**Geared AC servo motor with position feedback**

**Who and why**
- Builders of automation machines buy this under yearly contracts to drive small indexing tables and arms.
- Units must interchange without resetting the machine, and the buyer's workshop must be able to change worn seals.

**Performance**
- Motor: 100 W, on the buyer's 200 V three-phase drive, geared 50 to 1.
- Output: 5.4 N m lasting, 18 N m for starts and stops, 60 rpm.
- Lost motion at the output: 0.05° at most. Position read to 0.001°.
- Output load: 300 N sideways, 29 mm ahead of the mounting face, and 400 N along the axis.
- Life: 4,000 h at rated torque and full speed.

**Fit**
- Body within 60 mm square, and 210 mm long behind the mounting face.
- Cable exits may stand 20 mm proud of one side.
- Mass: 2.3 kg at most.
- Machine plate: 8 mm thick, 54 mm bore, four M5 bolts on a 70 mm circle.
- The driven part clamps on a 31 mm round hub that ends 41 mm ahead of the mounting face, with at least 18 mm of full diameter.
- Separate power and signal leads, with plugs for the buyer's harness (15-way and 20-pole). The drive supplies 5 V and reads differential signals.

**Surroundings**
- Indoors, 0 to 40 °C, some dust and oil mist, mounted at any angle.
- Exposed metal parts must be earthed.

**Volume, cost and maker**
- 1,500 a year.
- Works cost: €450 at most.
- The maker is a small motor works that turns, mills and winds. It can't cut precision gears, and its largest assembly press gives 20 kN.

**Design reasoning**

**What the output asks of the motor**

At 60 rpm and 50 to 1 the motor turns at 3,000 rpm. The output then takes 5.4 N m × 6.28 rad/s = 34 W. A 100 W motor gives 100 / 314 = 0.32 N m, while the output needs 5.4 / 50 = 0.11 N m plus losses, and 18 / 50 = 0.36 N m plus losses at peak. I estimate 0.95 N m for the motor's own peak. So the gear sets the limit, and the data sheet must tell the buyer to set the drive to protect it: about 0.5 A lasting and 1.35 A peak, at roughly 0.375 N m an ampere when warm, losses included.

**Play of 0.05° in a 60 mm frame**

I first consider a two-stage planetary gear. With planets on a 15 mm radius, 0.05° is 15 × 0.00087 = 0.013 mm of play, shared by all the meshes and planet bearings of the last stage, and wear adds to it. A strain wave gear has many teeth in mesh at once and reaches 50 to 1 in one stage, so I take that.

The shop can't cut its teeth, so the gear is bought. A complete gearhead with its own output bearing would be simplest, but the cost aim speaks against paying for a housing and bearing that we can turn ourselves. I buy a size 14 cup component set, rated at 5.4 N m and 18 N m, and build the housing round it. Those ratings equal the brief, so there is nothing in hand above them.

The toothed ring is 50 mm in diameter and sits in a 50.01 mm bore, 12.5 mm deep. The motor's pilot enters the mouth of the same bore, so one cut centres both. An Oldham hub lets the cam find its own centre in the cup.

Six M3 screws on a 17 mm circle hold the cup to the output shaft. At about 2,750 N each and a friction of 0.15 they grip 6 × 2,750 × 0.15 × 0.0085 = 21 N m, too close to 18. A diamond-coated shim 0.15 mm thick raises friction to about 0.5 and the grip to 70 N m.

**Carrying 300 N ahead of the flange**

Two deep-groove bearings side by side would have load centres 9 mm apart. The front one would then carry 300 × 49.8 / 9 = 1,660 N, and its play would tilt the cup. Two 25 x 42 x 9 angular contact bearings back to back take the same 18 mm of length, but their load centres lie 28 mm apart. The front one carries 300 × 59.3 / 28 = 635 N, against a rating of 7 kN. A KM5 nut clamps the inner rings against a collar on the shaft. A bolted retainer clamps the outer rings over a picked shim. The retainer also holds the output seal and forms the 54 mm pilot.

The shaft is 42CrMo4, 25 mm at the bearings and 18 mm under the hub. At 18 N m the 18 mm end sees 16 × 18,000 / (π × 18³) = 16 MPa, and the side load adds 6 MPa of bending, both before the keyway's notch effect, so strength doesn't set its size.

A sliding keyed hub would add play that the gear has just removed. I press the hub on with 0.025 mm of nominal interference and keep the key as a second path. I estimate 15 kN at most for pressing, which suits the 20 kN press. The force must not pass through the bearings, so the shaft stands on a tube anvil that reaches in through the open rear of the gear housing.

**The motor**

The stator has twelve teeth and the rotor eight poles. Each coil goes round one tooth, so the end turns rise only 3 mm above the insulators' end plates. The stack is sixty 0.5 mm sheets, 54 mm outside and 28 mm in the bore. That is 90,000 sheets a year, which pays for a progressive die. A ring-shaped board joins the coils, in place of hand-made splices.

Sixteen arc magnets sit in two rows turned 7.5° apart, so that one row cancels the other's cogging. The magnets leave 0.6 mm to the stator, and the aramid band takes 0.2 mm of that.

The rear 608 bearing is fixed, because the code disc runs with 0.5 mm on each side in its sensor. The front 6000 slides against a wave washer. The cam's thrust at peak is about 2 × 18 / 0.0356 × 0.07 × tan 30° = 41 N and changes direction, so the washer gives 75 N.

The disc has 2,000 lines. Four counts a line and 50 motor turns give 400,000 counts per output turn, or 0.0009°. A 1,000-line disc would give 0.0018° and miss the target. Separate tracks tell the drive where the poles stand at switch-on.

**Housings for 1,500 a year**

The motor housing is sawn from a hollow 6063 extrusion, then bored and milled. A casting would need a dearer tool and the same bores afterwards. Its corners are cut back to an octagon, which gives the four M4 joint screws a way in from behind and leaves 2.95 mm of wall round the stator. The gear housing comes from square 6061 bar, with notched corners for the M5 bolts.

The encoder cover is a deep thin cup. Milled from solid it would be mostly chips, so it is die-cast in A380. A moulded orange PBT band closes the joint between cover and motor, with a gasket in each face.

**Leads within 20 mm of the side**

An 8 mm lead that leaves square to the side needs about 32 mm for a bend of four diameters. I lay each lead flat in a low outlet instead, pointing forward and 35° up. With lid and screw heads it stands 16.3 mm proud. Two identical moulded halves close round the lead, so one mould makes all 6,000 a year. Resin inside anchors the jacket and cores. The inner plugs pass the wall end first, which lets both leads be finished and tested on the bench. No wire passes through a turning part.

**Building and servicing it**

The wound stator is bonded into the motor housing, and the power outlet is fitted. The rotor, rear bracket, disc, sensor and encoder board follow from the rear, then band and cover. The gearhead is built separately: shaft and bearings, retainer, hub, then cup and toothed ring. The cam, already on the motor shaft, is eased into the cup, and four screws close the joint.

To change the output seal, the hub is drawn off with a puller and the retainer unscrewed. Pressing the hub back on means opening the gearhead and taking the cup out, which is slow. That is the price of a hub without play, and stays open.

**Check against the brief**

- Torque and speed: met on the gear's ratings and the motor calculation, provided that the drive's current limits are set. Heating is to be tested.
- 100 W: just missed on paper. It takes 0.32 / 0.375 = 0.85 A, but the winding is reckoned to bear only 0.8 A, so it needs thicker wire unless a heating test shows that it bears 0.85 A.
- Gearing of 50 to 1: met.
- Lost motion: the gear set should stay within 0.025°; to be tested.
- Position reading: met as resolution, 0.0009°; the gear's own error comes on top of it.
- Side load of 300 N and axial load of 400 N: met for the bearings by calculation, since 635 N, 400 N and 1,100 N of cold preload, even simply added, give (7,000 / 2,135)³ = 35 million turns, or 9,800 h at 60 rpm. I estimate 0.3 mrad of tilt, up to twice that with the loosest seats; to be tested.
- Life: the cam's bearing is rated for 7,000 h at 2,000 rpm, so 7,000 × 2,000 / 3,000 = 4,700 h against 4,000 h; to be tested.
- Body: met, 60 mm square and 187.5 mm behind the face. The tie that holds the leads to the gearhead stands outside this and can be cut off at mounting.
- Cable exits: met, 16.3 mm.
- Mass: about 2.0 kg estimated; to be weighed.
- Machine plate: met. The M5 x 25 bolts leave 9.1 mm for it.
- Hub: met in length, ending at 41 mm with 20.8 mm of full diameter. The 31 mm has only the general ±0.3 mm, so it needs a fit agreed with the buyer. Halfway along, the key's set screw is an M3 x 3, which ends 0.9 mm inside the round. The edges of an M3 x 4 would stand 0.07 mm proud and foul the clamp.
- Leads and plugs: met. The sensor's eight pins give only six single signals, so two quad line drivers on the front of the encoder board turn them into six differential pairs. With the 5 V pair these fill the 14 ways of the board's socket.
- Interchange without resetting: missed in part. The mounting sizes, the hub's diameter apart, and the disc's setting to the poles are the same on every unit, but the encoder is incremental, so the machine must find its zero again. Question to the buyer, to be answered before release: can the drive do this by itself at every start, from a switch on the driven part alone? The encoder's index won't serve, since it stands at a different angle to that part on each unit.
- Seal change: possible with the slow refit above, but the buyer's workshop needs a puller, a tube anvil and a 15 kN press; to be tested. The buyer has yet to say whether it has these; if not, the hub needs a clamped seat. The motor's seal comes out once the joint is open and the cam off.
- Dust, oil mist and temperature: to be tested. The joints have gaskets or O-rings, but I claim no protection class.
- Mounting at any angle: not shown; whether the gear's 4 g of grease stay in place has to be tested.
- Earthing: the earth core ends on the bare rear bracket, and unpainted screw seats carry it to the painted parts. The output hub has only greased bearings for a path, which is no sure earth. No live part lies near the hub, though, and servo motors are commonly earthed at the housing alone, so whether to add a brush is a matter for the buyer; until he answers, the hub misses this need. Continuity is to be tested on every unit.
- €450: not costed, which must be done before release. The bought gear set with our own housing, and the single outlet mould, serve it.

The weak spots are these. There is no brake, so a hanging load can drive the gear backwards. An arm could fall on someone when the power fails, so a label on the motor says, and the data sheet must say, that a hanging load needs its own brake or counterweight in the machine. I must ask the buyer whether every arm will have one; if not, the motor needs a brake. The label sits on a cut-back corner, since on a side it would stand outside the 60 mm square. The tight seats raise the bearing preload from 100 N to an estimated 500 N warm and 1,100 N at 20 °C, which costs drag on a cold start. At 0 °C both are higher still and have yet to be worked out. The cup's screw holes leave only 1.35 mm of wall beside the output shaft's thread relief, and the stress there is still to be calculated.

design.py (build123d, millimetres) builds the pieces and their assembly, and ends with product, the parts list, where each made piece names the folder of its shop programs. Its other words: bodies: what moves as one, the first standing still; joins: how the copies of a body hold; joints: a tree, each at 0 in the pose drawn; couples: gears, screws, belts and cables; cables: drawn only; order: each copy with the way it comes from, and how far; show: about six seconds of the product at work; stands: false if it is held, hung or bolted down; mounted: what a wall, door or bench holds; set: formed after fitting; part_of: the larger machine; in_place: wound, tied or threaded where it sits; yearly: how many are made in a year; spec: the ratings, loads, sizes and flows of such a product; drives: what moves each axis; unit: two parts of one bought reducer or screw; tolerances: datums, sizes and fits that matter, by piece. Part 1 of 3:

FILE: design.py
"""AC servo motor, 60 mm frame, with an optical encoder and a 50 to 1 strain wave gearhead."""
import math

from build123d import *


# ---------------------------------------------------------------- outside
FRAME = 60
CORNER_R = 3  # corners of the three flanges
BODY_CHAMFER = 6.5  # long corners of cover, band and motor
GEAR_NOTCH, NOTCH_R = 11, 4  # the gearhead's long corners are notched for its bolts
NOTCH_END_R = 2  # where a notch meets the flange
RELIEF_R = 3  # run-out of the screw reliefs, which leave a regular octagon
EDGE = 0.4  # broken edges of flanges, shoulders and notches
BOLT_PCD = 70
COVER_L = 38.5
BAND_L = 4.5
MOTOR_L = 80
RELIEF_FROM = 28.5  # from the motor housing's rear face
JOINT_FLANGE = 8
GEAR_BODY_L = 41
GEAR_NECK_D = 57
GEAR_L = 64.5
MOUNT_FLANGE = 10
MOUNT_HOLE = 5.5
PILOT_D, PILOT_L = 54, 2  # h7, centres the gearhead in its machine
NECK_D, NECK_L = 25, 13
HUB_D, HUB_L = 31, 26
HUB_STEP_D, HUB_STEP_L = 30.4, 4.5
TIE_W, TIE_T = 4.8, 1.3
AXIS_H = FRAME / 2 + TIE_T  # the strap runs under the gearhead

# stations along the axis, from the rear face
X_BAND = COVER_L
X_MOTOR = X_BAND + BAND_L
X_JOINT = X_MOTOR + MOTOR_L
X_MOUNT = X_JOINT + GEAR_L
X_HUB = X_MOUNT + PILOT_L + NECK_L
X_ENCODER_OUTLET, X_POWER_OUTLET = 13, 58
X_TIE, TIE_TILT = 167.5, (7, -3, 0)
LABEL_L, LABEL_W, LABEL_T = 30, 20, 0.15
X_LABEL, LABEL_TURN = 92, 135  # on a relieved corner of the motor housing, inside the frame's square

# ---------------------------------------------------------------- cable outlets
OUTLET_D = 26
OUTLET_HALF_H = 6.25
OUTLET_ANGLE = 35  # both necks point forward and up
OUTLET_REACH, OUTLET_NECK_W = 17.5, 11
OUTLET_LINES, OUTLET_LINE_W, OUTLET_LINE_DEPTH = (13.3, 15.2), 0.5, 0.2
OUTLET_SCREW_PITCH = 16.6
LID_D, LID_T = 23.8, 2
LEAD_D = 8
OUTLET_BORE = 20.6
OUTLET_RECESS_D, OUTLET_RECESS_H = LID_D + 0.4, 1.2  # takes the lid outside and the gasket inside
OUTLET_BOSS_D = 6  # carries the lid under each screw
JACKET_IN = 6.5  # a jacket begins this far from its outlet's axis
GRIP_D, GRIP_FROM, GRIP_L, GRIPS = 6.8, 10.5, 1, 2  # ribs that bite the jacket, their own length apart
GROMMET_SEAT_D, GROMMET_FROM, GROMMET_SEAT_L = 10, GRIP_FROM + (2 * GRIPS - 1) * GRIP_L, 3.1
GROMMET_D, GROMMET_L = 10.4, 2.2
PEG_D, PEG_H, PEG_AT = 1.6, 1.5, (10.4, 6.8)
WIRE_HOLE, WIRE_HOLE_L = 10, 15  # passes a finished lead's inner plug, end first
GASKET_D, GASKET_T, GASKET_SLEEVE_T, GASKET_SLEEVE_L = 23.4, 1.5, 1, 3.6  # squeezed by a fifth; its sleeve lines the wire hole
BAND_LAND, BAND_REBATE = 0.9, 1.15  # each face of the band seats on a land, with a gasket inside it
BAND_GASKET_W, BAND_GASKET_T, BAND_GASKET_PLAY = 1.3, 1.5, 0.15

# ---------------------------------------------------------------- threads: pitch, clearance hole, head diameter, key
THREADS = {2.5: (0.45, 2.9, 4.5, 2), 3: (0.5, 3.4, 5.5, 2.5), 4: (0.7, 4.5, 7, 3), 5: (0.8, 5.5, 8.5, 4)}
DRILL_POINT = 140
PLAY = 0.02  # pilots and slip fits, off the shaft
SEAT = 0.01  # about the middle of an H6 bore round a bought ring
BEARING_PRESS = 0.005  # about the middle of a k5 seat; the seal lands are PLAY under size, so that the bearings pass them
LEAD_IN = 0.4
SEAL_LEAD_ANGLE, SEAL_LEAD_D = 25, {10: 8.4, 25: 22.5}  # the cone that leads a lip onto its shaft, DIN 3760
CENTRE_D, CENTRE_ANGLE = 3.8, 60  # the shafts are ground between centres

# ---------------------------------------------------------------- motor
SLOTS, POLES = 12, 8
STATOR_D, STATOR_BORE = 54, 28
SHEET_T, SHEETS = 0.5, 60
STACK_L = SHEETS * SHEET_T
X_STACK = 70.5
BOND = 0.1  # room for the adhesive, on the diameter
TOOTH_W, SLOT_MOUTH = 3.6, 2.4
SHOE_R, TOOTH_FROM, TOOTH_TO, SLOT_R = 14.9, 15.8, 22.9, 23.6
NOTCH_D = 2  # lines the sheets up
INSULATOR_D, INSULATOR_T = 51, 2.5  # its thickness is the creepage from a coil to the stack
INSULATOR_PEG_D, INSULATOR_PEG_L, INSULATOR_PEG_R = 1.4, 2, 24.6
LINER_T, LINER_PLAY, LINER_BEND = 0.25, 0.05, 0.25
LINER_L = STACK_L + 2 * INSULATOR_T - 0.2  # one piece through the stack and both insulators
FENCE_IN, FENCE_OUT, FENCE_H = 23.2, 25.3, 5.5  # the wall round the end turns
LIP_FROM, LIP_TO, LIP_W = 15.2, 17, 5.4  # the lip that keeps a coil on its tooth
COIL_FROM, COIL_TO, END_TURNS = 17.1, 22.4, (2, 3)
NEEDLE_LANE = 1.6  # between two coils: the winder's way, and the gap between phases
TAIL_D, TAIL_R, TAIL_ANGLE = 0.8, 22.2, 7.5
BOARD_T = 1.6
BOARD_SEAT_H = 7.5  # the rear insulator's wall carries the winding board
STAKE_D, STAKE_R, STAKE_ANGLES = 1.8, 24.25, (30, 120, 210, 330)  # the board goes on one way only
STAKE_HOLE, STAKE_HEAD_D, STAKE_HEAD_H = 2, 3.2, 0.7
WINDING_BOARD_D, WINDING_BOARD_BORE, WINDING_BOARD_TURN = 52.6, 28.6, 180
HEADER_W, HEADER_T, HEADER_H, HEADER_MATED, HEADER_PITCH = 15, 6.4, 7.6, 9.8, 5  # JST XA, five ways with the second and fourth left empty
HEADER_R, HEADER_PIN, HEADER_WALL, HEADER_FLOOR = 17.4, 0.64, 0.8, 2
TAIL_HOLE, PHASE_HOLE = 1, 0.95
MAGNET_GAP, MAGNET_ARC, BANDING_T = 0.6, 35, 0.2
MAGNET_ROWS = 2
MAGNET_L = STACK_L / MAGNET_ROWS
MAGNET_SKEW = 360 / math.lcm(SLOTS, POLES) / MAGNET_ROWS  # each row cancels the other's cogging; about 1 % of the rated torque is left
ROTOR_D = STATOR_BORE - 2 * MAGNET_GAP
SLEEVE_D, SLEEVE_BORE, SLEEVE_PRESS = 21.4, 14, 0.025
FRONT_BEARING = (10, 26, 8)  # 6000
REAR_BEARING = (8, 22, 7)  # 608
MOTOR_SEAL = (10, 20, 5)
X_REAR_BEARING, X_FRONT_BEARING, X_MOTOR_SEAL = 36.5, 108.5, 119.5
WAVE_WASHER_D, WAVE_WASHER_BORE, WAVE_WASHER_T, WAVE_WASHER_H = 25.6, 21.4, 0.4, 1.4  # as fitted; 2.85 high when free, so that its 75 N outweigh the cam's 41 N of thrust
WAVE_SHIM = (19, 25.9, 0.3)  # keeps the washer off the aluminium
STACK_SHOULDER_D = 52
MOTOR_LIP_D = 18
PROFILE_BORE = 16  # the extrusion's void
MOTOR_PILOT_D, MOTOR_PILOT_L = 50, 3  # h6
BRACKET_D, BRACKET_SPIGOT, BRACKET_PILOT, EAR_T, EAR_R = 54.5, 5, 4, 4, 2.8
BRACKET_L = BRACKET_PILOT + EAR_T + BRACKET_SPIGOT
X_BRACKET = X_MOTOR - EAR_T - BRACKET_PILOT
BRACKET_LIP_D = 18
BRACKET_RECESS_D, BRACKET_RECESS_H = 50, 2  # room for the cores to bend into the phase plug
BRACKET_PCD, BRACKET_ANGLE = 60, 35
EAR_FILLET = 2.5
CIRCLIP_GROOVE, CIRCLIP_SLOT, CIRCLIP_T = 23, 1.1, 1  # DIN 472 for a 22 mm bore
X_CIRCLIP = X_REAR_BEARING + REAR_BEARING[2]
EARTH_R, EARTH_ANGLE, EARTH_WAY_ANGLE, EARTH_WAY_D = 21, 222, 180, 6.5  # the lug passes through the bracket and is screwed to its rear face
EARTH_WASHER = (5.6, 1.25, 1)
SHAFT_END_D, SHAFT_BODY_D, SHAFT_COLLAR_D, SHAFT_COLLAR_L = 6, 12, 16, 2
SHAFT_EDGE = 0.3
SHAFT_FLAT, SHAFT_FLAT_L = 2.7, 4  # under the cam's set screws
END_WASHER = (3.2, 9, 0.8)
END_GAP = 0.5  # the shaft ends short of what its end screws clamp

# ---------------------------------------------------------------- encoder
COVER_FLOOR, COVER_ROOM, COVER_ROOM_CHAMFER = 2.5, BRACKET_D + 0.4, 5
COVER_DRAFT, CORE_DRAFT, PIN_DRAFT = 0.8, 1.5, 3  # degrees, for the die
COVER_STOCK = 0.8  # on the outlet's side, which is milled flat
COVER_PCD = 65
COVER_BOSS_D, COVER_BOSS_H, COVER_SINK_D, COVER_SINK_H = 10, 7.5, 6.6, 5
SCREW_SEAL = (3.1, 6.4, 1.2)
COVER_PAD_W, COVER_PAD_IN, COVER_PAD_L = 5.6, 24, 17  # thread for the outlet's screws
EYE_R = 2.9
DISC_HUB_L, DISC_HUB_D, DISC_FLANGE_D, DISC_FLANGE_T, DISC_SPIGOT_L = 10, 11, 16, 5.5, 2.5
DISC_SCREW_AT = DISC_SPIGOT_L + DISC_FLANGE_T / 2
X_DISC_HUB = X_REAR_BEARING - DISC_HUB_L
DISC_D, DISC_BORE, DISC_T = 30, 10, 1
X_DISC = X_DISC_HUB + DISC_SPIGOT_L - DISC_T
POST_L, POST_STUD, POST_AF, POST_PCD, POSTS, POST_ANGLE = 15, 6, 5.5, 42, 3, 90
X_ENCODER_BOARD = X_BRACKET - POST_L
ENCODER_BOARD_D, BOARD_HOLE = 52, 3.2  # it fills the cover, and keeps the wires from the disc
SENSOR_ANGLE, SENSOR_FROM, SENSOR_TO, SENSOR_W, SENSOR_H, SENSOR_GAP = 30, 10, 22.5, 16, 14.5, 0.5
SENSOR_FOOT_FROM, SENSOR_FOOT_W, SENSOR_FOOT_T = 12.5, 26.5, 4
SENSOR_SCREW_AT, SENSOR_DOWEL_AT, DOWEL_D, DOWEL_L = (19.5, 10.6), (14.5, 10.6), 2, 8
SENSOR_PINS, SENSOR_PITCH, SENSOR_PIN_R, SENSOR_PIN_D, SENSOR_HOLE = 8, 2, 19, 0.5, 0.8
SOCKET_WAYS, SOCKET_PITCH, SOCKET_W, SOCKET_L, SOCKET_H, PLUG_OUT = 14, 1.25, 20.75, 4.05, 4.25, 2.2  # JST GH
SOCKET_Y = -9  # its mouth
DRIVER_L, DRIVER_W, DRIVER_H, DRIVER_SPAN, DRIVER_PITCH = 9.9, 3.9, 1.75, 6, 1.27  # SO-16
DRIVERS_AT = [(-12, 2), (-12, 10)]  # on the board's front, away from the wires
KEY_HOLE = 3.6  # a key reaches the disc hub's screw while the sensor reads the disc

# ---------------------------------------------------------------- gear
RATIO = 50
SPLINE_D, SPLINE_W, SPLINE_PCD, GEAR_SCREWS, GEAR_HOLE = 50, 6, 44, 6, 3.5  # cup component set, size 14
SET_L, PITCH_D = 28.5, 35.56
BOSS_D, BOSS_BORE, BOSS_T, BOSS_PCD = 23, 11, 3, 17
CAM_HUB_D, CAM_HUB_L, CAM_SLEEVE_D = 14.6, 4, 9
CAM_COLLAR_D, CAM_COLLAR_T = 11.5, 0.8
SLIDER_T, SLIDER_LUG_W, SLIDER_LUG_H, CAM_FLOAT = 3.2, 3, 1.2, 0.3  # the Oldham hub lets the cam centre itself in the cup
SPLINE_DEPTH = 12.5  # its seat, from the joint
X_SPLINE = X_JOINT + SPLINE_DEPTH
X_CAM = X_SPLINE - SPLINE_W - CAM_HUB_L
X_CUP = X_CAM + SET_L
CUP_ROOM_D = 38
CLAMP_T = 2.5
FRICTION_T = 0.15  # diamond shim under the cup: the six screws grip 70 N m with it, 21 without
# Two 7905A stand back to back, ground as a pair to a light 100 N, which their tight seats raise to about 500 N of preload when warm; their load centres lie 28 mm apart.
# Under 300 N on the hub the shaft tilts 0.3 mrad, and the cup's teeth move 0.01 mm; up to twice that with the loosest seats.
OUTPUT_BEARING = (NECK_D, 42, 9)
OUTPUT_SEAT_D = OUTPUT_BEARING[1] - 0.02  # N6: the rings go into the warmed housing
OUTPUT_SEAL = (NECK_D, 35, 5)
NUT_D, NUT_FACE_D, NUT_T, NUT_SLOT, NUT_PITCH = 38, 32, 7, (2, 5), 1.5  # KM5, DIN 981
NUT_ROOM_D = 39
THREAD_L, THREAD_RELIEF_D, THREAD_RELIEF_L = 6, 22.7, 2.5
COLLAR_D, COLLAR_L = 29, 2
X_INNER_BEARING = X_CUP + 1 + NUT_T
X_OUTER_BEARING = X_INNER_BEARING + OUTPUT_BEARING[2]
X_COLLAR = X_OUTER_BEARING + OUTPUT_BEARING[2]
SHIM_BORE, SHIM_T = 37, 0.5
X_RETAINER = X_COLLAR + SHIM_T
RETAINER_L = X_MOUNT + PILOT_L - X_RETAINER
RETAINER_T, RETAINER_LIP_D, RETAINER_LIP_T = 5, 31, 1.5
RETAINER_PCD, RETAINER_SINK_D, RETAINER_SINK_H = 47, 5.3, 2.7  # a head has 0.4 of room all round, and the pilot keeps 0.8 of wall
JOINT_RING, RING_CORD, RING_GROOVE_W, RING_GROOVE_H = 53, 1.5, 2, 1.15
RETAINER_RING, RETAINER_RING_AT = 39, 2
OUTPUT_D, OUTPUT_L, HUB_PRESS = 18, 24.5, 0.025  # the hub is pressed on cold, with 15 kN at most, and grips 20 N m or more without its key
HUB_SINK_D, HUB_SINK_H = NECK_D + 0.2, 3  # covers the seal's lead-in
KEY_W, KEY_L, KEY_IN_SHAFT, KEY_IN_HUB = 6, 18, 3.5, 2.8  # DIN 6885 A
KEY_PRESS = 0.025  # P9 in the shaft; JS9 in the hub
X_KEY = X_HUB + (HUB_SINK_H + OUTPUT_L) / 2
X_MOTOR_SHAFT = X_DISC_HUB + END_GAP
MOTOR_SHAFT_L = X_SPLINE - END_GAP - X_MOTOR_SHAFT
# depth of the full thread in blind holes
TAP_COVER, TAP_BRACKET, TAP_SPLINE, TAP_RETAINER, TAP_BOSS, TAP_SHAFT = 7.5, 7, 7, 8.5, 7.5, 5.5
JOINT_WASHER, BOLT_WASHER = (7, 1.2, 1.2), (9.2, 1.8, 1.2)  # diameter, width of the section, thickness

# ---------------------------------------------------------------- plugs, bushings, ties
HOOD_W, HOOD_T, HOOD_SHOULDER, HOOD_L, HOOD_END = 38, 16.6, 30, 41.5, 14.6
HOOD_POCKET_W, HOOD_POCKET_X, HOOD_POCKET_Z = 8.6, 12.5, 27
HOOD_BUSH_D, HOOD_BUSH_IN, HOOD_BUSH_OUT = 10, 8, 2
LATCH_W, LATCH_FROM, LATCH_TO = 13, 13.5, 21
PLUG_W, PLUG_T, PLUG_L, PLUG_BODY_L, PLUG_PITCH = 24, 15, 27, 11, 4.5
BUSH_D, BUSH_FLANGE_D, BUSH_BORE, BUSH_L = 13, 15.5, 9, 11.5
HOOD_PLACE = Location((41, -95.5, 7.3), (12, 42, 80))
PLUG_PLACE = Location((45, -68.5, 27.2), (26, 42, 8))

UP, DOWN = (Align.CENTER, Align.CENTER, Align.MIN), (Align.CENTER, Align.CENTER, Align.MAX)


# ================================================================ helpers
def polar(radius, angle):
    return radius * math.cos(math.radians(angle)), radius * math.sin(math.radians(angle))


def circle_of(pcd, count, start=0):
    return [polar(pcd / 2, start + k * 360 / count) for k in range(count)]


def turned(points, angle):
    c, s = polar(1, angle)
    return [(x * c - y * s, x * s + y * c) for x, y in points]


def on_bracket(points):
    """Places on the encoder board, which faces the other way."""
    return [(x, -y) for x, y in points]


BOLT_HOLES = circle_of(BOLT_PCD, 4, 45)
COVER_HOLES = circle_of(COVER_PCD, 4, 45)
BRACKET_HOLES = circle_of(BRACKET_PCD, 4, BRACKET_ANGLE)
BOARD_HOLES = circle_of(POST_PCD, POSTS, POST_ANGLE)
POST_HOLES = on_bracket(BOARD_HOLES)
SENSOR_SCREWS, SENSOR_DOWELS = ([(x, side * y) for side in (-1, 1)] for x, y in (SENSOR_SCREW_AT, SENSOR_DOWEL_AT))
SENSOR_SCREW_HOLES, DOWEL_HOLES = (on_bracket(turned(points, SENSOR_ANGLE)) for points in (SENSOR_SCREWS, SENSOR_DOWELS))
SPLINE_HOLES = circle_of(SPLINE_PCD, GEAR_SCREWS)
BOSS_HOLES = circle_of(BOSS_PCD, GEAR_SCREWS)
RETAINER_HOLES = circle_of(RETAINER_PCD, 4, 45)
EARTH_AT, EARTH_WAY = polar(EARTH_R, EARTH_ANGLE), polar(EARTH_R, EARTH_WAY_ANGLE)
OUTLET_HOLES = [(side * OUTLET_SCREW_PITCH / 2, 0) for side in (-1, 1)]


def stepped(start, steps, bore=False, edge=LEAD_IN):
    """The (radius, z) outline of a shaft or bore from (diameter, end) steps, with a chamfer on each open corner."""
    points, sign = [], -1 if bore else 1
    for k, (d, end) in enumerate(steps):
        r, z = d / 2, steps[k - 1][1] if k else start
        before, after = (sign * (r - steps[n][0] / 2) if 0 <= n < len(steps) else math.inf for n in (k - 1, k + 1))
        first, last = min(edge, before), min(edge, after)
        points += [(r - sign * first, z), (r, z + first)] if first > 0 else [(r, z)]
        points += [(r, end - last), (r - sign * last, end)] if last > 0 else [(r, end)]
    return [p for k, p in enumerate(points) if not k or math.dist(p, points[k - 1]) > 1e-6]


def with_seal_lead(outline, size):
    """A shaft's outline with a cone in place of the chamfer at the front end of a seal's land."""
    k = max(k for k, (r, _) in enumerate(outline) if abs(2 * r - size) < 0.05)
    r, small, end = outline[k][0], SEAL_LEAD_D[size] / 2, outline[k + 1][1]
    return [*outline[:k], (r, end - (r - small) / math.tan(math.radians(SEAL_LEAD_ANGLE))), (small, end), *outline[k + 2:]]


def section(outside, inside=None):
    """Half of a round piece's section, between an outline and a bore or the axis."""
    back = inside[::-1] if inside else [(0, outside[-1][1]), (0, outside[0][1])]
    with BuildSketch(Plane.XZ) as half:
        with BuildLine():
            Polyline(*outside, *back, close=True)
        make_face()
    return half.sketch


def flat(points, plane=Plane.XY):
    with BuildSketch(plane) as outline:
        with BuildLine():
            Polyline(*points, close=True)
        make_face()
    return outline.sketch


def octagon(width, corner, more=0):
    """A square with chamfered corners; its -y side may stand out by more."""
    h, e = width / 2, width / 2 - corner
    return [(h, -e), (h, e), (e, h), (-e, h), (-h, e), (-h, -e), (more - e, -h - more), (e - more, -h - more)]


def body_inset(by):
    """The body's section, moved in all round."""
    return octagon(FRAME - 2 * by, BODY_CHAMFER - by * (2 - math.sqrt(2)))


def on_frame(edge):
    """Whether an edge begins and ends on the frame's four sides."""
    return all(math.isclose(max(abs(end.X), abs(end.Y)), FRAME / 2) for end in edge.vertices())


def drill_depth(size, depth):
    return depth + 2 * THREADS[size][0]


def blind_thread(size, depth):
    """What a blind tapped hole takes away, down from z = 0."""
    core, deep = (size - THREADS[size][0]) / 2, drill_depth(size, depth)
    tip = deep + core / math.tan(math.radians(DRILL_POINT / 2))
    with BuildPart(mode=Mode.PRIVATE) as hole:
        revolve(flat([(0, 0), (size / 2, 0), (size / 2, -depth), (core, -depth), (core, -deep), (0, -tip)], Plane.XZ), Axis.Z)
    return hole.part


def centre_hole():
    with BuildPart(mode=Mode.PRIVATE) as hole:
        Cone(0, CENTRE_D / 2, CENTRE_D / 2 / math.tan(math.radians(CENTRE_ANGLE / 2)), align=DOWN)
    return hole.part


def from_below(points, z=0):
    return [Location((x, y, z), (180, 0, 0)) for x, y in points]


def outlet_face(z):
    """The side of a housing that an outlet stands on."""
    return Plane((0, -FRAME / 2, z), x_dir=(1, 0, 0), z_dir=(0, -1, 0))


# ================================================================ housings
MOTOR_BORE = stepped(0, [
    (BRACKET_D, BRACKET_SPIGOT + 1.5),
    (STATOR_D + BOND, X_STACK + STACK_L - X_MOTOR),
    (STACK_SHOULDER_D, X_FRONT_BEARING - X_MOTOR),
    (FRONT_BEARING[1] + SEAT, X_FRONT_BEARING + FRONT_BEARING[2] + WAVE_WASHER_H + WAVE_SHIM[2] - X_MOTOR),
    (MOTOR_LIP_D, X_MOTOR_SEAL - X_MOTOR),
    (MOTOR_SEAL[1], MOTOR_L + MOTOR_PILOT_L)], bore=True)


def make_motor_housing():
    with BuildPart() as waist:  # what the four screw reliefs leave
        Box(FRAME, FRAME, MOTOR_L - EDGE, align=UP)
        for turn in range(45, 360, 90):
            with BuildSketch(Plane.XZ.rotated((0, 0, turn))):
                with BuildLine():
                    run_out = RadiusArc((FRAME / 2 + RELIEF_R, RELIEF_FROM), (FRAME / 2, RELIEF_FROM + RELIEF_R), RELIEF_R)
                    Polyline(run_out @ 1, (FRAME / 2, MOTOR_L), (FRAME, MOTOR_L), (FRAME, 0), (FRAME / 2 + RELIEF_R, 0), run_out @ 0)
                make_face()
            extrude(amount=FRAME / 4, both=True, mode=Mode.SUBTRACT)
    with BuildPart() as housing:
        extrude(flat(body_inset(0)), RELIEF_FROM)
        with BuildSketch(Plane.XY.offset(MOTOR_L)):
            RectangleRounded(FRAME, FRAME, CORNER_R)
        extrude(amount=-JOINT_FLANGE)
        chamfer(housing.edges().filter_by(Plane.XY).filter_by_position(Axis.Z, RELIEF_FROM, MOTOR_L), EDGE)
        add(waist.part)
        Cylinder((MOTOR_PILOT_D - SEAT / 2) / 2, MOTOR_L + MOTOR_PILOT_L, align=UP)
        chamfer(housing.edges().group_by(Axis.Z)[-1], LEAD_IN)
        revolve(section(MOTOR_BORE), Axis.Z, mode=Mode.SUBTRACT)
        with Locations(*[(x, y, MOTOR_L) for x, y in BOLT_HOLES]):
            Cylinder(THREADS[4][1] / 2, JOINT_FLANGE, align=DOWN, mode=Mode.SUBTRACT)
        with Locations(*from_below(COVER_HOLES)):
            add(blind_thread(3, TAP_COVER), mode=Mode.SUBTRACT)
        with Locations(*from_below(BRACKET_HOLES)):
            add(blind_thread(2.5, TAP_BRACKET), mode=Mode.SUBTRACT)
        with BuildSketch(outlet_face(X_POWER_OUTLET - X_MOTOR)):
            SlotOverall(WIRE_HOLE_L, WIRE_HOLE, rotation=90)
            with Locations(*OUTLET_HOLES):
                Circle(3 / 2)
        extrude(amount=-FRAME / 4, mode=Mode.SUBTRACT)
    return housing.part


RETAINER_SEAT = GEAR_L + PILOT_L - RETAINER_T
GEAR_BORE = stepped(0, [
    (SPLINE_D + SEAT, SPLINE_DEPTH),
    (CUP_ROOM_D, X_CUP - 1 - X_JOINT),
    (NUT_ROOM_D, X_INNER_BEARING - X_JOINT),
    (OUTPUT_SEAT_D, RETAINER_SEAT),
    (PILOT_D + 0.2, GEAR_L)], bore=True, edge=0.5)


def make_gear_housing():
    wall = FRAME / 2 - GEAR_NOTCH
    with BuildPart() as notches:
        with BuildSketch():
            with GridLocations(2 * wall + FRAME, 2 * wall + FRAME, 2, 2):
                RectangleRounded(FRAME, FRAME, NOTCH_R)
        extrude(amount=GEAR_L)
        with BuildSketch(Plane.XZ):
            with Locations(*[(side * (wall + FRAME / 2), JOINT_FLANGE + FRAME / 2) for side in (-1, 1)]):
                RectangleRounded(FRAME, FRAME, NOTCH_END_R)
        extrude(amount=FRAME, both=True, mode=Mode.INTERSECT)
    with BuildPart() as housing:
        with BuildSketch():
            RectangleRounded(FRAME, FRAME, CORNER_R)
        extrude(amount=GEAR_BODY_L)
        add(notches.part, mode=Mode.SUBTRACT)
        Cylinder(GEAR_NECK_D / 2, GEAR_L, align=UP)
        with BuildSketch(Plane.XY.offset(GEAR_L)):
            RectangleRounded(FRAME, FRAME, CORNER_R)
        extrude(amount=-MOUNT_FLANGE)
        ends = housing.edges().group_by(Axis.Z)
        chamfer(ends[0] + ends[-1], EDGE)
        chamfer(housing.edges().filter_by(on_frame).filter_by_position(Axis.Z, JOINT_FLANGE - EDGE, GEAR_L - MOUNT_FLANGE + EDGE), EDGE)
        revolve(section(GEAR_BORE), Axis.Z, mode=Mode.SUBTRACT)
        with BuildSketch():  # O-ring groove
            Circle((JOINT_RING + RING_CORD + RING_GROOVE_W) / 2)
            Circle((JOINT_RING + RING_CORD - RING_GROOVE_W) / 2, mode=Mode.SUBTRACT)
        extrude(amount=RING_GROOVE_H, mode=Mode.SUBTRACT)
        with Locations(*from_below(BOLT_HOLES)):
            Cylinder(4 / 2, JOINT_FLANGE + 1, align=DOWN, mode=Mode.SUBTRACT)
        with Locations(*from_below(SPLINE_HOLES, SPLINE_DEPTH)):
            add(blind_thread(3, TAP_SPLINE), mode=Mode.SUBTRACT)
        with Locations(*[(x, y, RETAINER_SEAT) for x, y in RETAINER_HOLES]):
            add(blind_thread(2.5, TAP_RETAINER), mode=Mode.SUBTRACT)
        with Locations(*[(x, y, GEAR_L) for x, y in BOLT_HOLES]):
            Cylinder(MOUNT_HOLE / 2, MOUNT_FLANGE, align=DOWN, mode=Mode.SUBTRACT)
    return housing.part


def cover_outside():
    """The die-cast cover as its cavity forms it."""
    with BuildPart(mode=Mode.PRIVATE) as outside:
        extrude(flat(octagon(FRAME, BODY_CHAMFER, COVER_STOCK), Plane.XY.offset(COVER_L)), -COVER_L, taper=COVER_DRAFT)
        fillet(outside.edges().group_by(Axis.Z)[0], EDGE)
        with BuildSketch():
            with Locations(*COVER_HOLES):
                Circle(COVER_SINK_D / 2 + COVER_SINK_H * math.tan(math.radians(PIN_DRAFT)))
        extrude(amount=COVER_SINK_H, taper=PIN_DRAFT, mode=Mode.SUBTRACT)
        with BuildSketch(Plane.XY.offset(COVER_SINK_H)):
            with Locations(*COVER_HOLES):
                Circle(THREADS[3][1] / 2 + 0.15)
        extrude(amount=COVER_BOSS_H - COVER_SINK_H, taper=PIN_DRAFT, mode=Mode.SUBTRACT)
    return outside.part


def cover_room():
    """The room inside the cover, round the screw bosses and the outlet's two pads."""
    with BuildPart(mode=Mode.PRIVATE) as room:
        extrude(flat(octagon(COVER_ROOM, COVER_ROOM_CHAMFER), Plane.XY.offset(COVER_L)), COVER_FLOOR - COVER_L, taper=CORE_DRAFT)
        fillet(room.edges() - room.edges().group_by(Axis.Z)[-1], 1)
        with BuildSketch(Plane.XY.offset(COVER_BOSS_H)):
            with PolarLocations(COVER_PCD / 2 + COVER_BOSS_D / 2, 4, 45):
                SlotOverall(2 * COVER_BOSS_D, COVER_BOSS_D)
        extrude(amount=-COVER_BOSS_H, taper=-PIN_DRAFT, mode=Mode.SUBTRACT)
        with BuildSketch(Plane.XY.offset(COVER_PAD_L)):
            with Locations(*[(x, -COVER_PAD_IN - COVER_PAD_W) for x, _ in OUTLET_HOLES]):
                RectangleRounded(COVER_PAD_W, 2 * COVER_PAD_W, 1)
        extrude(amount=-COVER_PAD_L, taper=-CORE_DRAFT, mode=Mode.SUBTRACT)
        fillet(room.edges(Select.NEW), 0.6)
    return room.part


def make_encoder_cover():
    with BuildPart() as cover:
        add(cover_outside())
        add(cover_room(), mode=Mode.SUBTRACT)
        split(bisect_by=outlet_face(0), keep=Keep.BOTTOM)
        with BuildSketch(outlet_face(X_ENCODER_OUTLET)):
            SlotOverall(WIRE_HOLE_L, WIRE_HOLE, rotation=90)
            with Locations(*OUTLET_HOLES):
                Circle(3 / 2)
        extrude(amount=-FRAME / 4, mode=Mode.SUBTRACT)
    return cover.part


def make_band():
    with BuildSketch() as frame:
        Polygon(*body_inset(0), align=None)
        Polygon(*octagon(COVER_ROOM + 0.3, COVER_ROOM_CHAMFER), align=None, mode=Mode.SUBTRACT)
        with PolarLocations(COVER_PCD / 2, 4, 45):  # eyes for the cover screws, which also keep the gaskets in
            Circle(EYE_R)
            Rectangle(EYE_R + 1, 2 * EYE_R, align=(Align.MIN, Align.CENTER))
            Circle(THREADS[3][1] / 2, mode=Mode.SUBTRACT)
    with BuildSketch() as rebate:
        Polygon(*body_inset(BAND_LAND), align=None)
        with Locations(*COVER_HOLES):
            Circle(EYE_R + 0.1, mode=Mode.SUBTRACT)
    with BuildPart() as band:
        for amount in (BAND_L - BAND_REBATE, -BAND_REBATE):
            extrude(Pos(0, 0, BAND_REBATE) * frame.sketch, amount, taper=0.5)
        for z in (0, BAND_L - BAND_REBATE):
            extrude(Pos(0, 0, z) * rebate.sketch, BAND_REBATE, mode=Mode.SUBTRACT)
    return band.part


def make_band_gasket():
    with BuildPart() as gasket:
        with BuildSketch():
            Polygon(*body_inset(BAND_LAND + BAND_GASKET_PLAY), align=None)
            Polygon(*body_inset(BAND_LAND + BAND_GASKET_PLAY + BAND_GASKET_W), align=None, mode=Mode.SUBTRACT)
        extrude(amount=BAND_GASKET_T / 2, both=True)
    return gasket.part


BRACKET_BLANK_D = BRACKET_PCD + 2 * EAR_R + 1
BRACKET_OUTSIDE = stepped(0, [(BRACKET_D - PLAY, BRACKET_PILOT), (BRACKET_BLANK_D, BRACKET_PILOT + EAR_T), (BRACKET_D - PLAY, BRACKET_L)])
BRACKET_BORE = stepped(0, [(BRACKET_LIP_D, X_REAR_BEARING - X_BRACKET), (REAR_BEARING[1], BRACKET_L - BRACKET_RECESS_H), (BRACKET_RECESS_D, BRACKET_L)], bore=True)


def bracket_ears():
    with BuildSketch() as ears:
        Circle(BRACKET_D / 2 + 0.1)
        with PolarLocations(BRACKET_PCD / 2, 4, BRACKET_ANGLE):
            Circle(EAR_R)
            Rectangle(2 * EAR_R, 2 * EAR_R, align=(Align.MAX, Align.CENTER))
        fillet([v for v in ears.vertices() if abs(math.hypot(v.X, v.Y) - BRACKET_D / 2 - 0.1) < 1e-4 and abs(v.Y) > 1], EAR_FILLET)
    return ears.sketch


def make_rear_bracket():
    with BuildPart() as bracket:
        revolve(section(BRACKET_OUTSIDE, BRACKET_BORE), Axis.Z)
        extrude(bracket_ears(), BRACKET_L, mode=Mode.INTERSECT)
        with Locations((0, 0, X_CIRCLIP - X_BRACKET)):
            Cylinder(CIRCLIP_GROOVE / 2, CIRCLIP_SLOT, align=UP, mode=Mode.SUBTRACT)
        with Locations(*BRACKET_HOLES):
            Hole(THREADS[2.5][1] / 2)
        with Locations(*POST_HOLES, EARTH_AT):
            Hole(3 / 2)
        with Locations(EARTH_WAY):
            Hole(EARTH_WAY_D / 2)
        with Locations(*SENSOR_SCREW_HOLES):
            Hole(2.5 / 2)
        with Locations(*DOWEL_HOLES):
            Hole(DOWEL_D / 2)
    return bracket.part


RETAINER_OUTSIDE = stepped(0, [(OUTPUT_SEAT_D - PLAY, RETAINER_L - RETAINER_T), (PILOT_D - PLAY, RETAINER_L)], edge=0.3)
RETAINER_BORE = stepped(0, [(OUTPUT_SEAL[1], RETAINER_L - RETAINER_LIP_T), (RETAINER_LIP_D, RETAINER_L)], bore=True)


def make_bearing_retainer():
    with BuildPart() as retainer:
        revolve(section(RETAINER_OUTSIDE, RETAINER_BORE), Axis.Z)
        with BuildSketch(Plane.XY.offset(RETAINER_RING_AT)):  # O-ring groove
            Circle(OUTPUT_BEARING[1] / 2)
            Circle(OUTPUT_BEARING[1] / 2 - RING_GROOVE_H, mode=Mode.SUBTRACT)
        extrude(amount=RING_GROOVE_W / 2, both=True, mode=Mode.SUBTRACT)
        with Locations(*[(x, y, RETAINER_L) for x, y in RETAINER_HOLES]):
            CounterBoreHole(THREADS[2.5][1] / 2, RETAINER_SINK_D / 2, RETAINER_SINK_H)
    return retainer.part


# ================================================================ outlets
def outlet_outline():
    """A circle drawn out into the neck along two tangents."""
    touch = math.degrees(math.atan2(OUTLET_NECK_W / 2, OUTLET_REACH) + math.acos(OUTLET_D / 2 / math.hypot(OUTLET_REACH, OUTLET_NECK_W / 2)))
    upper, lower = polar(OUTLET_D / 2, touch), polar(OUTLET_D / 2, -touch)
    with BuildSketch() as outline:
        with BuildLine():
            Polyline(lower, (OUTLET_REACH, -OUTLET_NECK_W / 2), (OUTLET_REACH, OUTLET_NECK_W / 2), upper)
            ThreePointArc(upper, (-OUTLET_D / 2, 0), lower)
        make_face()
    return outline.sketch


OUTLET_BOSSES = [polar(OUTLET_SCREW_PITCH / 2, turn + side * OUTLET_ANGLE) for turn in (90, 270) for side in (-1, 1)]  # a pair for each way up


def outlet_room():
    """The room in one half, between the screw bosses."""
    with BuildPart(mode=Mode.PRIVATE) as room:
        Cone(OUTLET_BORE / 2 + 0.1, OUTLET_BORE / 2, OUTLET_HALF_H, align=UP)
        with Locations(*OUTLET_BOSSES):
            Cone(OUTLET_BOSS_D / 2 - 0.1, OUTLET_BOSS_D / 2, OUTLET_HALF_H, align=UP, mode=Mode.SUBTRACT)
    return room.part


def make_outlet_half():
    """Two of these close round a lead and are filled with resin; z = 0 is the seam between them."""
    with BuildPart(mode=Mode.PRIVATE) as under_lines:
        extrude(offset(outlet_outline(), -OUTLET_LINE_DEPTH, mode=Mode.PRIVATE), OUTLET_HALF_H - OUTLET_LINE_DEPTH, taper=1)
    with BuildPart(mode=Mode.PRIVATE) as lines:
        with Locations(*[(x, 0) for x in OUTLET_LINES]):
            Box(OUTLET_LINE_W, OUTLET_D, OUTLET_HALF_H, align=UP)
        add(under_lines.part, mode=Mode.SUBTRACT)
    with BuildPart() as half:
        extrude(outlet_outline(), OUTLET_HALF_H, taper=1)
        add(lines.part, mode=Mode.SUBTRACT)
        add(outlet_room(), mode=Mode.SUBTRACT)
        with Locations(*OUTLET_BOSSES):
            Hole(THREADS[3][1] / 2)
        with Locations((0, 0, OUTLET_HALF_H)):
            Cylinder(OUTLET_RECESS_D / 2, OUTLET_RECESS_H, align=DOWN, mode=Mode.SUBTRACT)
        clear = [(JACKET_IN, GRIP_FROM - JACKET_IN), *[(GRIP_FROM + (2 * k - 1) * GRIP_L, GRIP_L) for k in range(1, GRIPS)], (GROMMET_FROM, OUTLET_REACH)]
        for d, start, length in ((GRIP_D, GRIP_FROM, OUTLET_REACH), *[(LEAD_D + 0.2, *part) for part in clear], (GROMMET_SEAT_D, GROMMET_FROM, GROMMET_SEAT_L)):
            with Locations(Plane.YZ.offset(start)):
                Cylinder(d / 2, length, align=UP, mode=Mode.SUBTRACT)
        with Locations(PEG_AT):
            Cone(PEG_D / 2 - 0.15, PEG_D / 2, PEG_H, align=DOWN)
        with Locations((PEG_AT[0], -PEG_AT[1])):
            Cone(PEG_D / 2 + 0.1, PEG_D / 2 - 0.05, PEG_H + 0.3, align=UP, mode=Mode.SUBTRACT)
    return half.part


def make_outlet_potting():
    """Poured between the two recesses: it seals the seam and the jacket's end, and holds jacket and cores."""
    with BuildPart() as resin:
        add(outlet_room())
        split(bisect_by=Plane.XY.offset(OUTLET_HALF_H - OUTLET_RECESS_H), keep=Keep.BOTTOM)
        mirror(about=Plane.XY)
        with Locations(Plane.YZ.offset(JACKET_IN)):
            Cylinder(LEAD_D / 2, OUTLET_REACH, align=UP, mode=Mode.SUBTRACT)
    return resin.part


def make_outlet_lid():
    with BuildPart() as lid:
        Cylinder(LID_D / 2, LID_T, align=UP)
        with Locations(*OUTLET_HOLES):
            Hole(THREADS[3][1] / 2)
    return lid.part


def make_outlet_gasket():
    with BuildPart() as gasket:
        Cylinder(GASKET_D / 2, GASKET_T, align=UP)
        with BuildSketch():
            SlotOverall(WIRE_HOLE_L, WIRE_HOLE, rotation=90)
        extrude(amount=-GASKET_SLEEVE_L)
        with BuildSketch():
            SlotOverall(WIRE_HOLE_L - 2 * GASKET_SLEEVE_T, WIRE_HOLE - 2 * GASKET_SLEEVE_T, rotation=90)
            with Locations(*OUTLET_HOLES):  # tight on the screws
                Circle(2.9 / 2)
        extrude(amount=GASKET_SLEEVE_L, both=True, mode=Mode.SUBTRACT)
    return gasket.part


def make_ring(bore, d, length):
    with BuildPart() as ring:
        Cylinder(d / 2, length, align=UP)
        Hole(bore / 2)
    return ring.part


def make_cable_grommet():
    return make_ring(LEAD_D, GROMMET_D, GROMMET_L)


# ================================================================ stator
HALF_PITCH = 180 / SLOTS


def on_tooth(along, beside):
    """A point in a slot about +x, measured along the tooth above it and from that tooth's middle."""
    (x, y), (u, v) = polar(along, HALF_PITCH), polar(beside, HALF_PITCH - 90)
    return x + u, y + v


def both_sides(upper, apex):
    return [*[(x, -y) for x, y in upper], (apex, 0), *upper[::-1]]


def slot_outline():
    return both_sides([(STATOR_BORE / 2 - 1, SLOT_MOUTH / 2), (SHOE_R, SLOT_MOUTH / 2), on_tooth(TOOTH_FROM, TOOTH_W / 2), on_tooth(TOOTH_TO, TOOTH_W / 2)], SLOT_R)


def moved_in(line, by):
    """An open line that runs anticlockwise, moved to its left."""
    ways = [(Vector(b) - Vector(a)).normalized() for a, b in zip(line, line[1:])]
    lefts = [Vector(-way.Y, way.X) for way in (ways[0], *ways, ways[-1])]
    return [Vector(p) + (a + b) * (by / (1 + a.dot(b))) for p, a, b in zip(line, lefts, lefts[1:])]


LINER_LINE = moved_in(slot_outline()[1:-1], LINER_PLAY + LINER_T / 2)
INSULATOR_PEGS = circle_of(2 * INSULATOR_PEG_R, 2, 90)
STAKES = [polar(STAKE_R, angle) for angle in STAKE_ANGLES]


def make_lamination():
    with BuildPart() as lamination:
        with BuildSketch():
            Circle(STATOR_D / 2)
            Circle(STATOR_BORE / 2, mode=Mode.SUBTRACT)
            with PolarLocations(0, SLOTS, HALF_PITCH):
                Polygon(*slot_outline(), align=None, mode=Mode.SUBTRACT)
            with Locations((STATOR_D / 2, 0)):
                Circle(NOTCH_D / 2, mode=Mode.SUBTRACT)
            with Locations(*INSULATOR_PEGS):
                Circle((INSULATOR_PEG_D + BOND) / 2, mode=Mode.SUBTRACT)
        extrude(amount=SHEET_T)
    return lamination.part


def make_slot_liner():
    """Lines a slot about +x from one shoe's tip to the other; z = 0 is the stack's middle."""
    with BuildPart() as liner:
        with BuildSketch():
            with BuildLine():
                FilletPolyline(*LINER_LINE, radius=LINER_BEND + LINER_T / 2)
            trace(line_width=LINER_T)
        extrude(amount=LINER_L / 2, both=True)
    return liner.part


def make_slot_insulator(fence=FENCE_H):
    """Caps the teeth at the stack's end, z = 0; the liners run through it and stop under its wall and lips."""
    with BuildPart() as insulator:
        with BuildSketch():
            Circle(INSULATOR_D / 2)
            RegularPolygon(LIP_FROM, SLOTS, major_radius=False, rotation=HALF_PITCH, mode=Mode.SUBTRACT)
            with PolarLocations(0, SLOTS, HALF_PITCH):
                Polygon(*both_sides([on_tooth(along, TOOTH_W / 2) for along in (STATOR_BORE / 2, TOOTH_TO)], SLOT_R), align=None, mode=Mode.SUBTRACT)
        extrude(amount=INSULATOR_T)
        with Locations(*INSULATOR_PEGS):
            Cone(INSULATOR_PEG_D / 2 - 0.1, INSULATOR_PEG_D / 2, INSULATOR_PEG_L, align=DOWN)
        with BuildSketch(Plane.XY.offset(INSULATOR_T)):
            Circle(FENCE_OUT)
            Circle(FENCE_IN, mode=Mode.SUBTRACT)
        extrude(amount=fence - INSULATOR_T, taper=1)
        with BuildSketch(Plane.XY.offset(INSULATOR_T)):
            with PolarLocations(LIP_TO, SLOTS):
                Rectangle(LIP_TO - LIP_FROM, LIP_W, align=(Align.MAX, Align.CENTER))
        extrude(amount=FENCE_H - INSULATOR_T, taper=1)
    return insulator.part


def make_terminal_insulator(staked=True):
    """The rear insulator: its pegs pass through the winding board and are staked hot."""
    with BuildPart() as insulator:
        add(make_slot_insulator(BOARD_SEAT_H))
        with Locations(*[(x, y, BOARD_SEAT_H) for x, y in STAKES]):
            if staked:
                Cylinder(STAKE_D / 2, BOARD_T, align=UP)
                with Locations((0, 0, BOARD_T)):
                    Cylinder(STAKE_HEAD_D / 2, STAKE_HEAD_H, align=UP)
            else:
                Cone(STAKE_D / 2, STAKE_D / 2 - 0.05, BOARD_T + STAKE_HEAD_H * (STAKE_HEAD_D / (STAKE_D - 0.1)) ** 2, align=UP)
    return insulator.part


def make_coil():
    """72 turns of 0.3 mm wire round the tooth on +x, in two thirds of the room that is drawn; start and finish stand out toward -z."""
    core_w, core_l = TOOTH_W + 2 * (LINER_PLAY + LINER_T), STACK_L + 2 * INSULATOR_T
    lane = NEEDLE_LANE / math.cos(math.radians(HALF_PITCH))
    with BuildPart() as coil:
        for along, end_turn in zip((COIL_FROM, COIL_TO), END_TURNS):
            with BuildSketch(Plane.YZ.offset(along)):
                with Locations((0, STACK_L / 2)):
                    RectangleRounded(2 * along * math.tan(math.radians(HALF_PITCH)) - lane, core_l + 2 * end_turn, end_turn)
        loft()
        with Locations((COIL_FROM, 0, STACK_L / 2)):
            Box(STATOR_D, core_w, core_l, mode=Mode.SUBTRACT)
        with Locations(*[(*polar(TAIL_R, side * TAIL_ANGLE), -INSULATOR_T - 1) for side in (-1, 1)]):
            Cylinder(TAIL_D / 2, BOARD_SEAT_H - INSULATOR_T + BOARD_T - 0.2, align=DOWN)
    return coil.part


TAIL_PADS = [(TAIL_R, k * 360 / SLOTS + side * TAIL_ANGLE) for k in range(SLOTS) for side in (-1, 1)]
PHASE_PINS = [(0, k * HEADER_PITCH) for k in (-1, 0, 1)]  # U, V, W
PHASE_PADS = [(HEADER_R, y) for _, y in PHASE_PINS]


def make_winding_board():
    with BuildPart() as board:
        add(make_ring(WINDING_BOARD_BORE, WINDING_BOARD_D, BOARD_T))
        for places, d in (([polar(*pad) for pad in TAIL_PADS], TAIL_HOLE), (PHASE_PADS, PHASE_HOLE), (STAKES, STAKE_HOLE)):
            with Locations(*places):
                Hole(d / 2)
    return board.part


def make_phase_header():
    with BuildPart() as header:
        Box(HEADER_T, HEADER_W, HEADER_H, align=UP)
        with Locations((0, 0, HEADER_FLOOR)):
            Box(HEADER_T - 2 * HEADER_WALL, HEADER_W - 2 * HEADER_WALL, HEADER_H, align=UP, mode=Mode.SUBTRACT)
            with Locations((HEADER_T / 2, 0)):  # keyway, for the plug's latch
                Box(2 * HEADER_WALL, HEADER_PITCH, HEADER_H, align=UP, mode=Mode.SUBTRACT)
        with Locations(*PHASE_PINS):
            Box(HEADER_PIN, HEADER_PIN, BOARD_T + 1.2, align=DOWN)
    return header.part


def make_phase_plug():
    # Its contacts and the header's posts aren't drawn
    with BuildPart() as plug:
        with Locations((0, 0, HEADER_FLOOR)):
            Box(HEADER_T - 2 * HEADER_WALL - 0.04, HEADER_W - 2 * HEADER_WALL - 0.04, HEADER_MATED - HEADER_FLOOR, align=UP)
            with Locations((HEADER_T / 2, 0)):  # latch
                Box(2 * HEADER_WALL, HEADER_PITCH - 0.2, HEADER_MATED - HEADER_FLOOR, align=(Align.MAX, Align.CENTER, Align.MIN))
        with Locations((0, 0, HEADER_MATED)):
            with GridLocations(0, HEADER_PITCH / 2, 1, 5):
                Box(2.2, 1.9, 4, align=DOWN, mode=Mode.SUBTRACT)
    return plug.part


# ================================================================ rotor
def along_motor_shaft(steps):
    return [(d, x - X_MOTOR_SHAFT) for d, x in steps]

MOTOR_SHAFT_STEPS = along_motor_shaft([
    (SHAFT_END_D - PLAY / 2, X_REAR_BEARING + END_GAP),
    (REAR_BEARING[0] + BEARING_PRESS, X_REAR_BEARING + REAR_BEARING[2]),
    (SHAFT_BODY_D, X_STACK),
    (SLEEVE_BORE + SLEEVE_PRESS, X_STACK + STACK_L),
    (SHAFT_COLLAR_D, X_STACK + STACK_L + SHAFT_COLLAR_L),
    (SHAFT_BODY_D + 1, X_FRONT_BEARING),
    (FRONT_BEARING[0] + BEARING_PRESS, X_FRONT_BEARING + FRONT_BEARING[2]),
    (MOTOR_SEAL[0] - PLAY, X_CAM),
    (SHAFT_END_D - PLAY / 2, X_SPLINE - END_GAP)])
MOTOR_SHAFT_OUTLINE = with_seal_lead(stepped(0, MOTOR_SHAFT_STEPS, edge=SHAFT_EDGE), MOTOR_SEAL[0])
SHAFT_FLAT_AT = X_CAM + CAM_HUB_L / 2 + 0.3 - X_MOTOR_SHAFT
SHAFT_FLAT_TURNS = (180, 270)


def make_motor_shaft():
    with BuildPart() as shaft:
        revolve(section(MOTOR_SHAFT_OUTLINE), Axis.Z)
        for turn in SHAFT_FLAT_TURNS:
            with Locations(Rot(0, 0, turn) * Pos(SHAFT_FLAT, 0, SHAFT_FLAT_AT)):
                Box(1, SHAFT_END_D, SHAFT_FLAT_L, align=(Align.MIN, Align.CENTER, Align.CENTER), mode=Mode.SUBTRACT)
        with Locations(*from_below([(0, 0)]), Pos(0, 0, MOTOR_SHAFT_L)):
            add(blind_thread(3, TAP_SHAFT), mode=Mode.SUBTRACT)
            add(centre_hole(), mode=Mode.SUBTRACT)
    return shaft.part


SLEEVE_OUTSIDE = stepped(0, [(SLEEVE_D, STACK_L)], edge=0.3)
SLEEVE_INSIDE = stepped(0, [(SLEEVE_BORE, STACK_L)], bore=True)


def make_rotor_sleeve():
    with BuildPart() as sleeve:
        revolve(section(SLEEVE_OUTSIDE, SLEEVE_INSIDE), Axis.Z)
    return sleeve.part


def make_magnet():
    inner = (SLEEVE_D + BOND) / 2
    with BuildPart() as magnet:
        revolve(flat([(inner, 0), (ROTOR_D / 2, 0), (ROTOR_D / 2, MAGNET_L), (inner, MAGNET_L)], Plane.XZ), Axis.Z, MAGNET_ARC)
    return magnet.part


MAGNET_PLACES = [(X_STACK + row * MAGNET_L, k * 360 / POLES + row * MAGNET_SKEW) for row in range(MAGNET_ROWS) for k in range(POLES)]  # a comb spaces them while the glue sets


# ================================================================ encoder
DISC_HUB_OUTSIDE = stepped(0, [(DISC_BORE - PLAY, DISC_SPIGOT_L), (DISC_FLANGE_D, DISC_SPIGOT_L + DISC_FLANGE_T), (DISC_HUB_D, DISC_HUB_L)], edge=0.3)
DISC_HUB_BORE = stepped(0, [(SHAFT_END_D, DISC_HUB_L)], bore=True, edge=0.3)
DISC_SCREW = Location((0, 0, DISC_SCREW_AT), (-90, 0, 0))
SENSOR_PADS = [(SENSOR_PIN_R, (k - (SENSOR_PINS - 1) / 2) * SENSOR_PITCH) for k in range(SENSOR_PINS)]


def make_disc_hub():
    with BuildPart() as hub:
        revolve(section(DISC_HUB_OUTSIDE, DISC_HUB_BORE), Axis.Z)
        with Locations(DISC_SCREW):  # its set screw keeps the disc at its angle to the poles, before the end screw is tightened
            Cylinder(3 / 2, DISC_FLANGE_D, align=UP, mode=Mode.SUBTRACT)
    return hub.part


def make_encoder_board():
    with BuildPart() as board:
        add(make_ring(KEY_HOLE, ENCODER_BOARD_D, BOARD_T))
        with Locations(*BOARD_HOLES):
            Hole(BOARD_HOLE / 2)
        with Locations(*turned(SENSOR_PADS, SENSOR_ANGLE)):
            Hole(SENSOR_HOLE / 2)
    return board.part


def make_optical_sensor():
    """Lamp and receiver face each other across the slot. It stands on the bracket at z = 0, doweled and screwed; its pins are soldered last."""
    with BuildPart() as sensor:
        with Locations((SENSOR_FROM, 0)):
            Box(SENSOR_TO - SENSOR_FROM, SENSOR_W, SENSOR_H, align=(Align.MIN, Align.CENTER, Align.MIN))
        chamfer(sensor.edges().filter_by(Axis.Z).group_by(Axis.X)[0], SENSOR_FOOT_FROM - SENSOR_FROM)
        with BuildSketch():
            with Locations((SENSOR_FOOT_FROM, 0)):
                RectangleRounded(SENSOR_TO - SENSOR_FOOT_FROM, SENSOR_FOOT_W, 1.5, align=(Align.MIN, Align.CENTER))
            with Locations(*SENSOR_SCREWS):
                Circle(THREADS[2.5][1] / 2, mode=Mode.SUBTRACT)
            with Locations(SENSOR_DOWELS[0]):
                Circle((DOWEL_D + PLAY) / 2, mode=Mode.SUBTRACT)
            with Locations(SENSOR_DOWELS[1]):
                SlotOverall(DOWEL_D + 0.4, DOWEL_D + PLAY, rotation=90, mode=Mode.SUBTRACT)
        extrude(amount=SENSOR_FOOT_T)
        with Locations((0, 0, X_BRACKET - X_DISC + SENSOR_GAP)):
            Box(DISC_D + 2, 2 * SENSOR_W, DISC_T + 2 * SENSOR_GAP, align=DOWN, mode=Mode.SUBTRACT)
        with Locations(*[(x, y, SENSOR_H) for x, y in SENSOR_PADS]):
            Cylinder(SENSOR_PIN_D / 2, POST_L - SENSOR_H + BOARD_T + 1, align=UP)
    return sensor.part


def make_board_socket():
    with BuildPart() as socket:
        Box(SOCKET_W, SOCKET_L, SOCKET_H, align=(Align.CENTER, Align.MIN, Align.MIN))
        with Locations((0, 0, SOCKET_H / 2)):
            Box(SOCKET_W - 2, SOCKET_L - 1, SOCKET_H - 1.2, align=(Align.CENTER, Align.MIN, Align.CENTER), mode=Mode.SUBTRACT)
            with Locations((SOCKET_W / 4, 0)):  # keyway
                Box(1.2, SOCKET_L - 1, SOCKET_H / 2, align=(Align.CENTER, Align.MIN, Align.MIN), mode=Mode.SUBTRACT)
    return socket.part


def make_board_plug():
    with BuildPart() as plug:
        with Locations((0, SOCKET_L - 1, SOCKET_H / 2)):
            Box(SOCKET_W - 2.04, SOCKET_L - 1 + PLUG_OUT, SOCKET_H - 1.24, align=(Align.CENTER, Align.MAX, Align.CENTER))
            with Locations((SOCKET_W / 4, 0)):  # key
                Box(1, SOCKET_L - 1 + PLUG_OUT, SOCKET_H / 2, align=(Align.CENTER, Align.MAX, Align.MIN))
        with Locations((0, -PLUG_OUT, SOCKET_H / 2)):
            with GridLocations(SOCKET_PITCH, 0, SOCKET_WAYS, 1):
                Box(0.9, 3, 1.6, mode=Mode.SUBTRACT)
    return plug.part


def make_line_driver():
    with BuildPart() as driver:
        Box(DRIVER_L, DRIVER_W, DRIVER_H, align=UP)
        with GridLocations(DRIVER_PITCH, 0, 8, 1):  # leads
            Box(0.4, DRIVER_SPAN, 0.3, align=UP)
    return driver.part


# ================================================================ gear and output
OUTPUT_STEPS = [(d, x - X_CUP) for d, x in [
    (BOSS_BORE - PLAY / 2, X_CUP + FRICTION_T),
    (NECK_D, X_CUP + THREAD_L),
    (NECK_D + BEARING_PRESS, X_COLLAR),
    (COLLAR_D, X_COLLAR + COLLAR_L),
    (NECK_D - PLAY, X_HUB + HUB_SINK_H),
    (OUTPUT_D + HUB_PRESS, X_HUB + OUTPUT_L)]]
SPIGOT_L = BOSS_T - 0.5


def output_outline(steps):
    """The nut's thread starts with a chamfer from the rim of the cup's seat."""
    outline = with_seal_lead(stepped(-SPIGOT_L, steps), NECK_D)
    r = steps[1][0] / 2
    return [*outline[:3], (BOSS_D / 2, FRICTION_T), (r, FRICTION_T + r - BOSS_D / 2), *outline[5:]]


def make_output_shaft():
    with BuildPart() as shaft:
        revolve(section(output_outline(OUTPUT_STEPS)), Axis.Z)
        with BuildSketch(Plane.XY.offset(THREAD_L)):
            Circle(COLLAR_D / 2)
            Circle(THREAD_RELIEF_D / 2, mode=Mode.SUBTRACT)
        extrude(amount=THREAD_RELIEF_L, mode=Mode.SUBTRACT)
        with BuildSketch(Plane((0, OUTPUT_D / 2 - KEY_IN_SHAFT, X_KEY - X_CUP), x_dir=(0, 0, 1), z_dir=(0, 1, 0))):
            SlotOverall(KEY_L, KEY_W - KEY_PRESS)
        extrude(amount=KEY_W, mode=Mode.SUBTRACT)
        with Locations(*from_below(BOSS_HOLES, FRICTION_T)):
            add(blind_thread(3, TAP_BOSS), mode=Mode.SUBTRACT)
        with Locations(*from_below([(0, 0)], -SPIGOT_L), Pos(0, 0, OUTPUT_STEPS[-1][1])):
            add(centre_hole(), mode=Mode.SUBTRACT)
    return shaft.part


HUB_OUTSIDE = stepped(0, [(HUB_STEP_D, HUB_STEP_L), (HUB_D, HUB_L)])
HUB_BORE = stepped(0, [(HUB_SINK_D, HUB_SINK_H), (OUTPUT_D, HUB_L)], bore=True, edge=0.5)
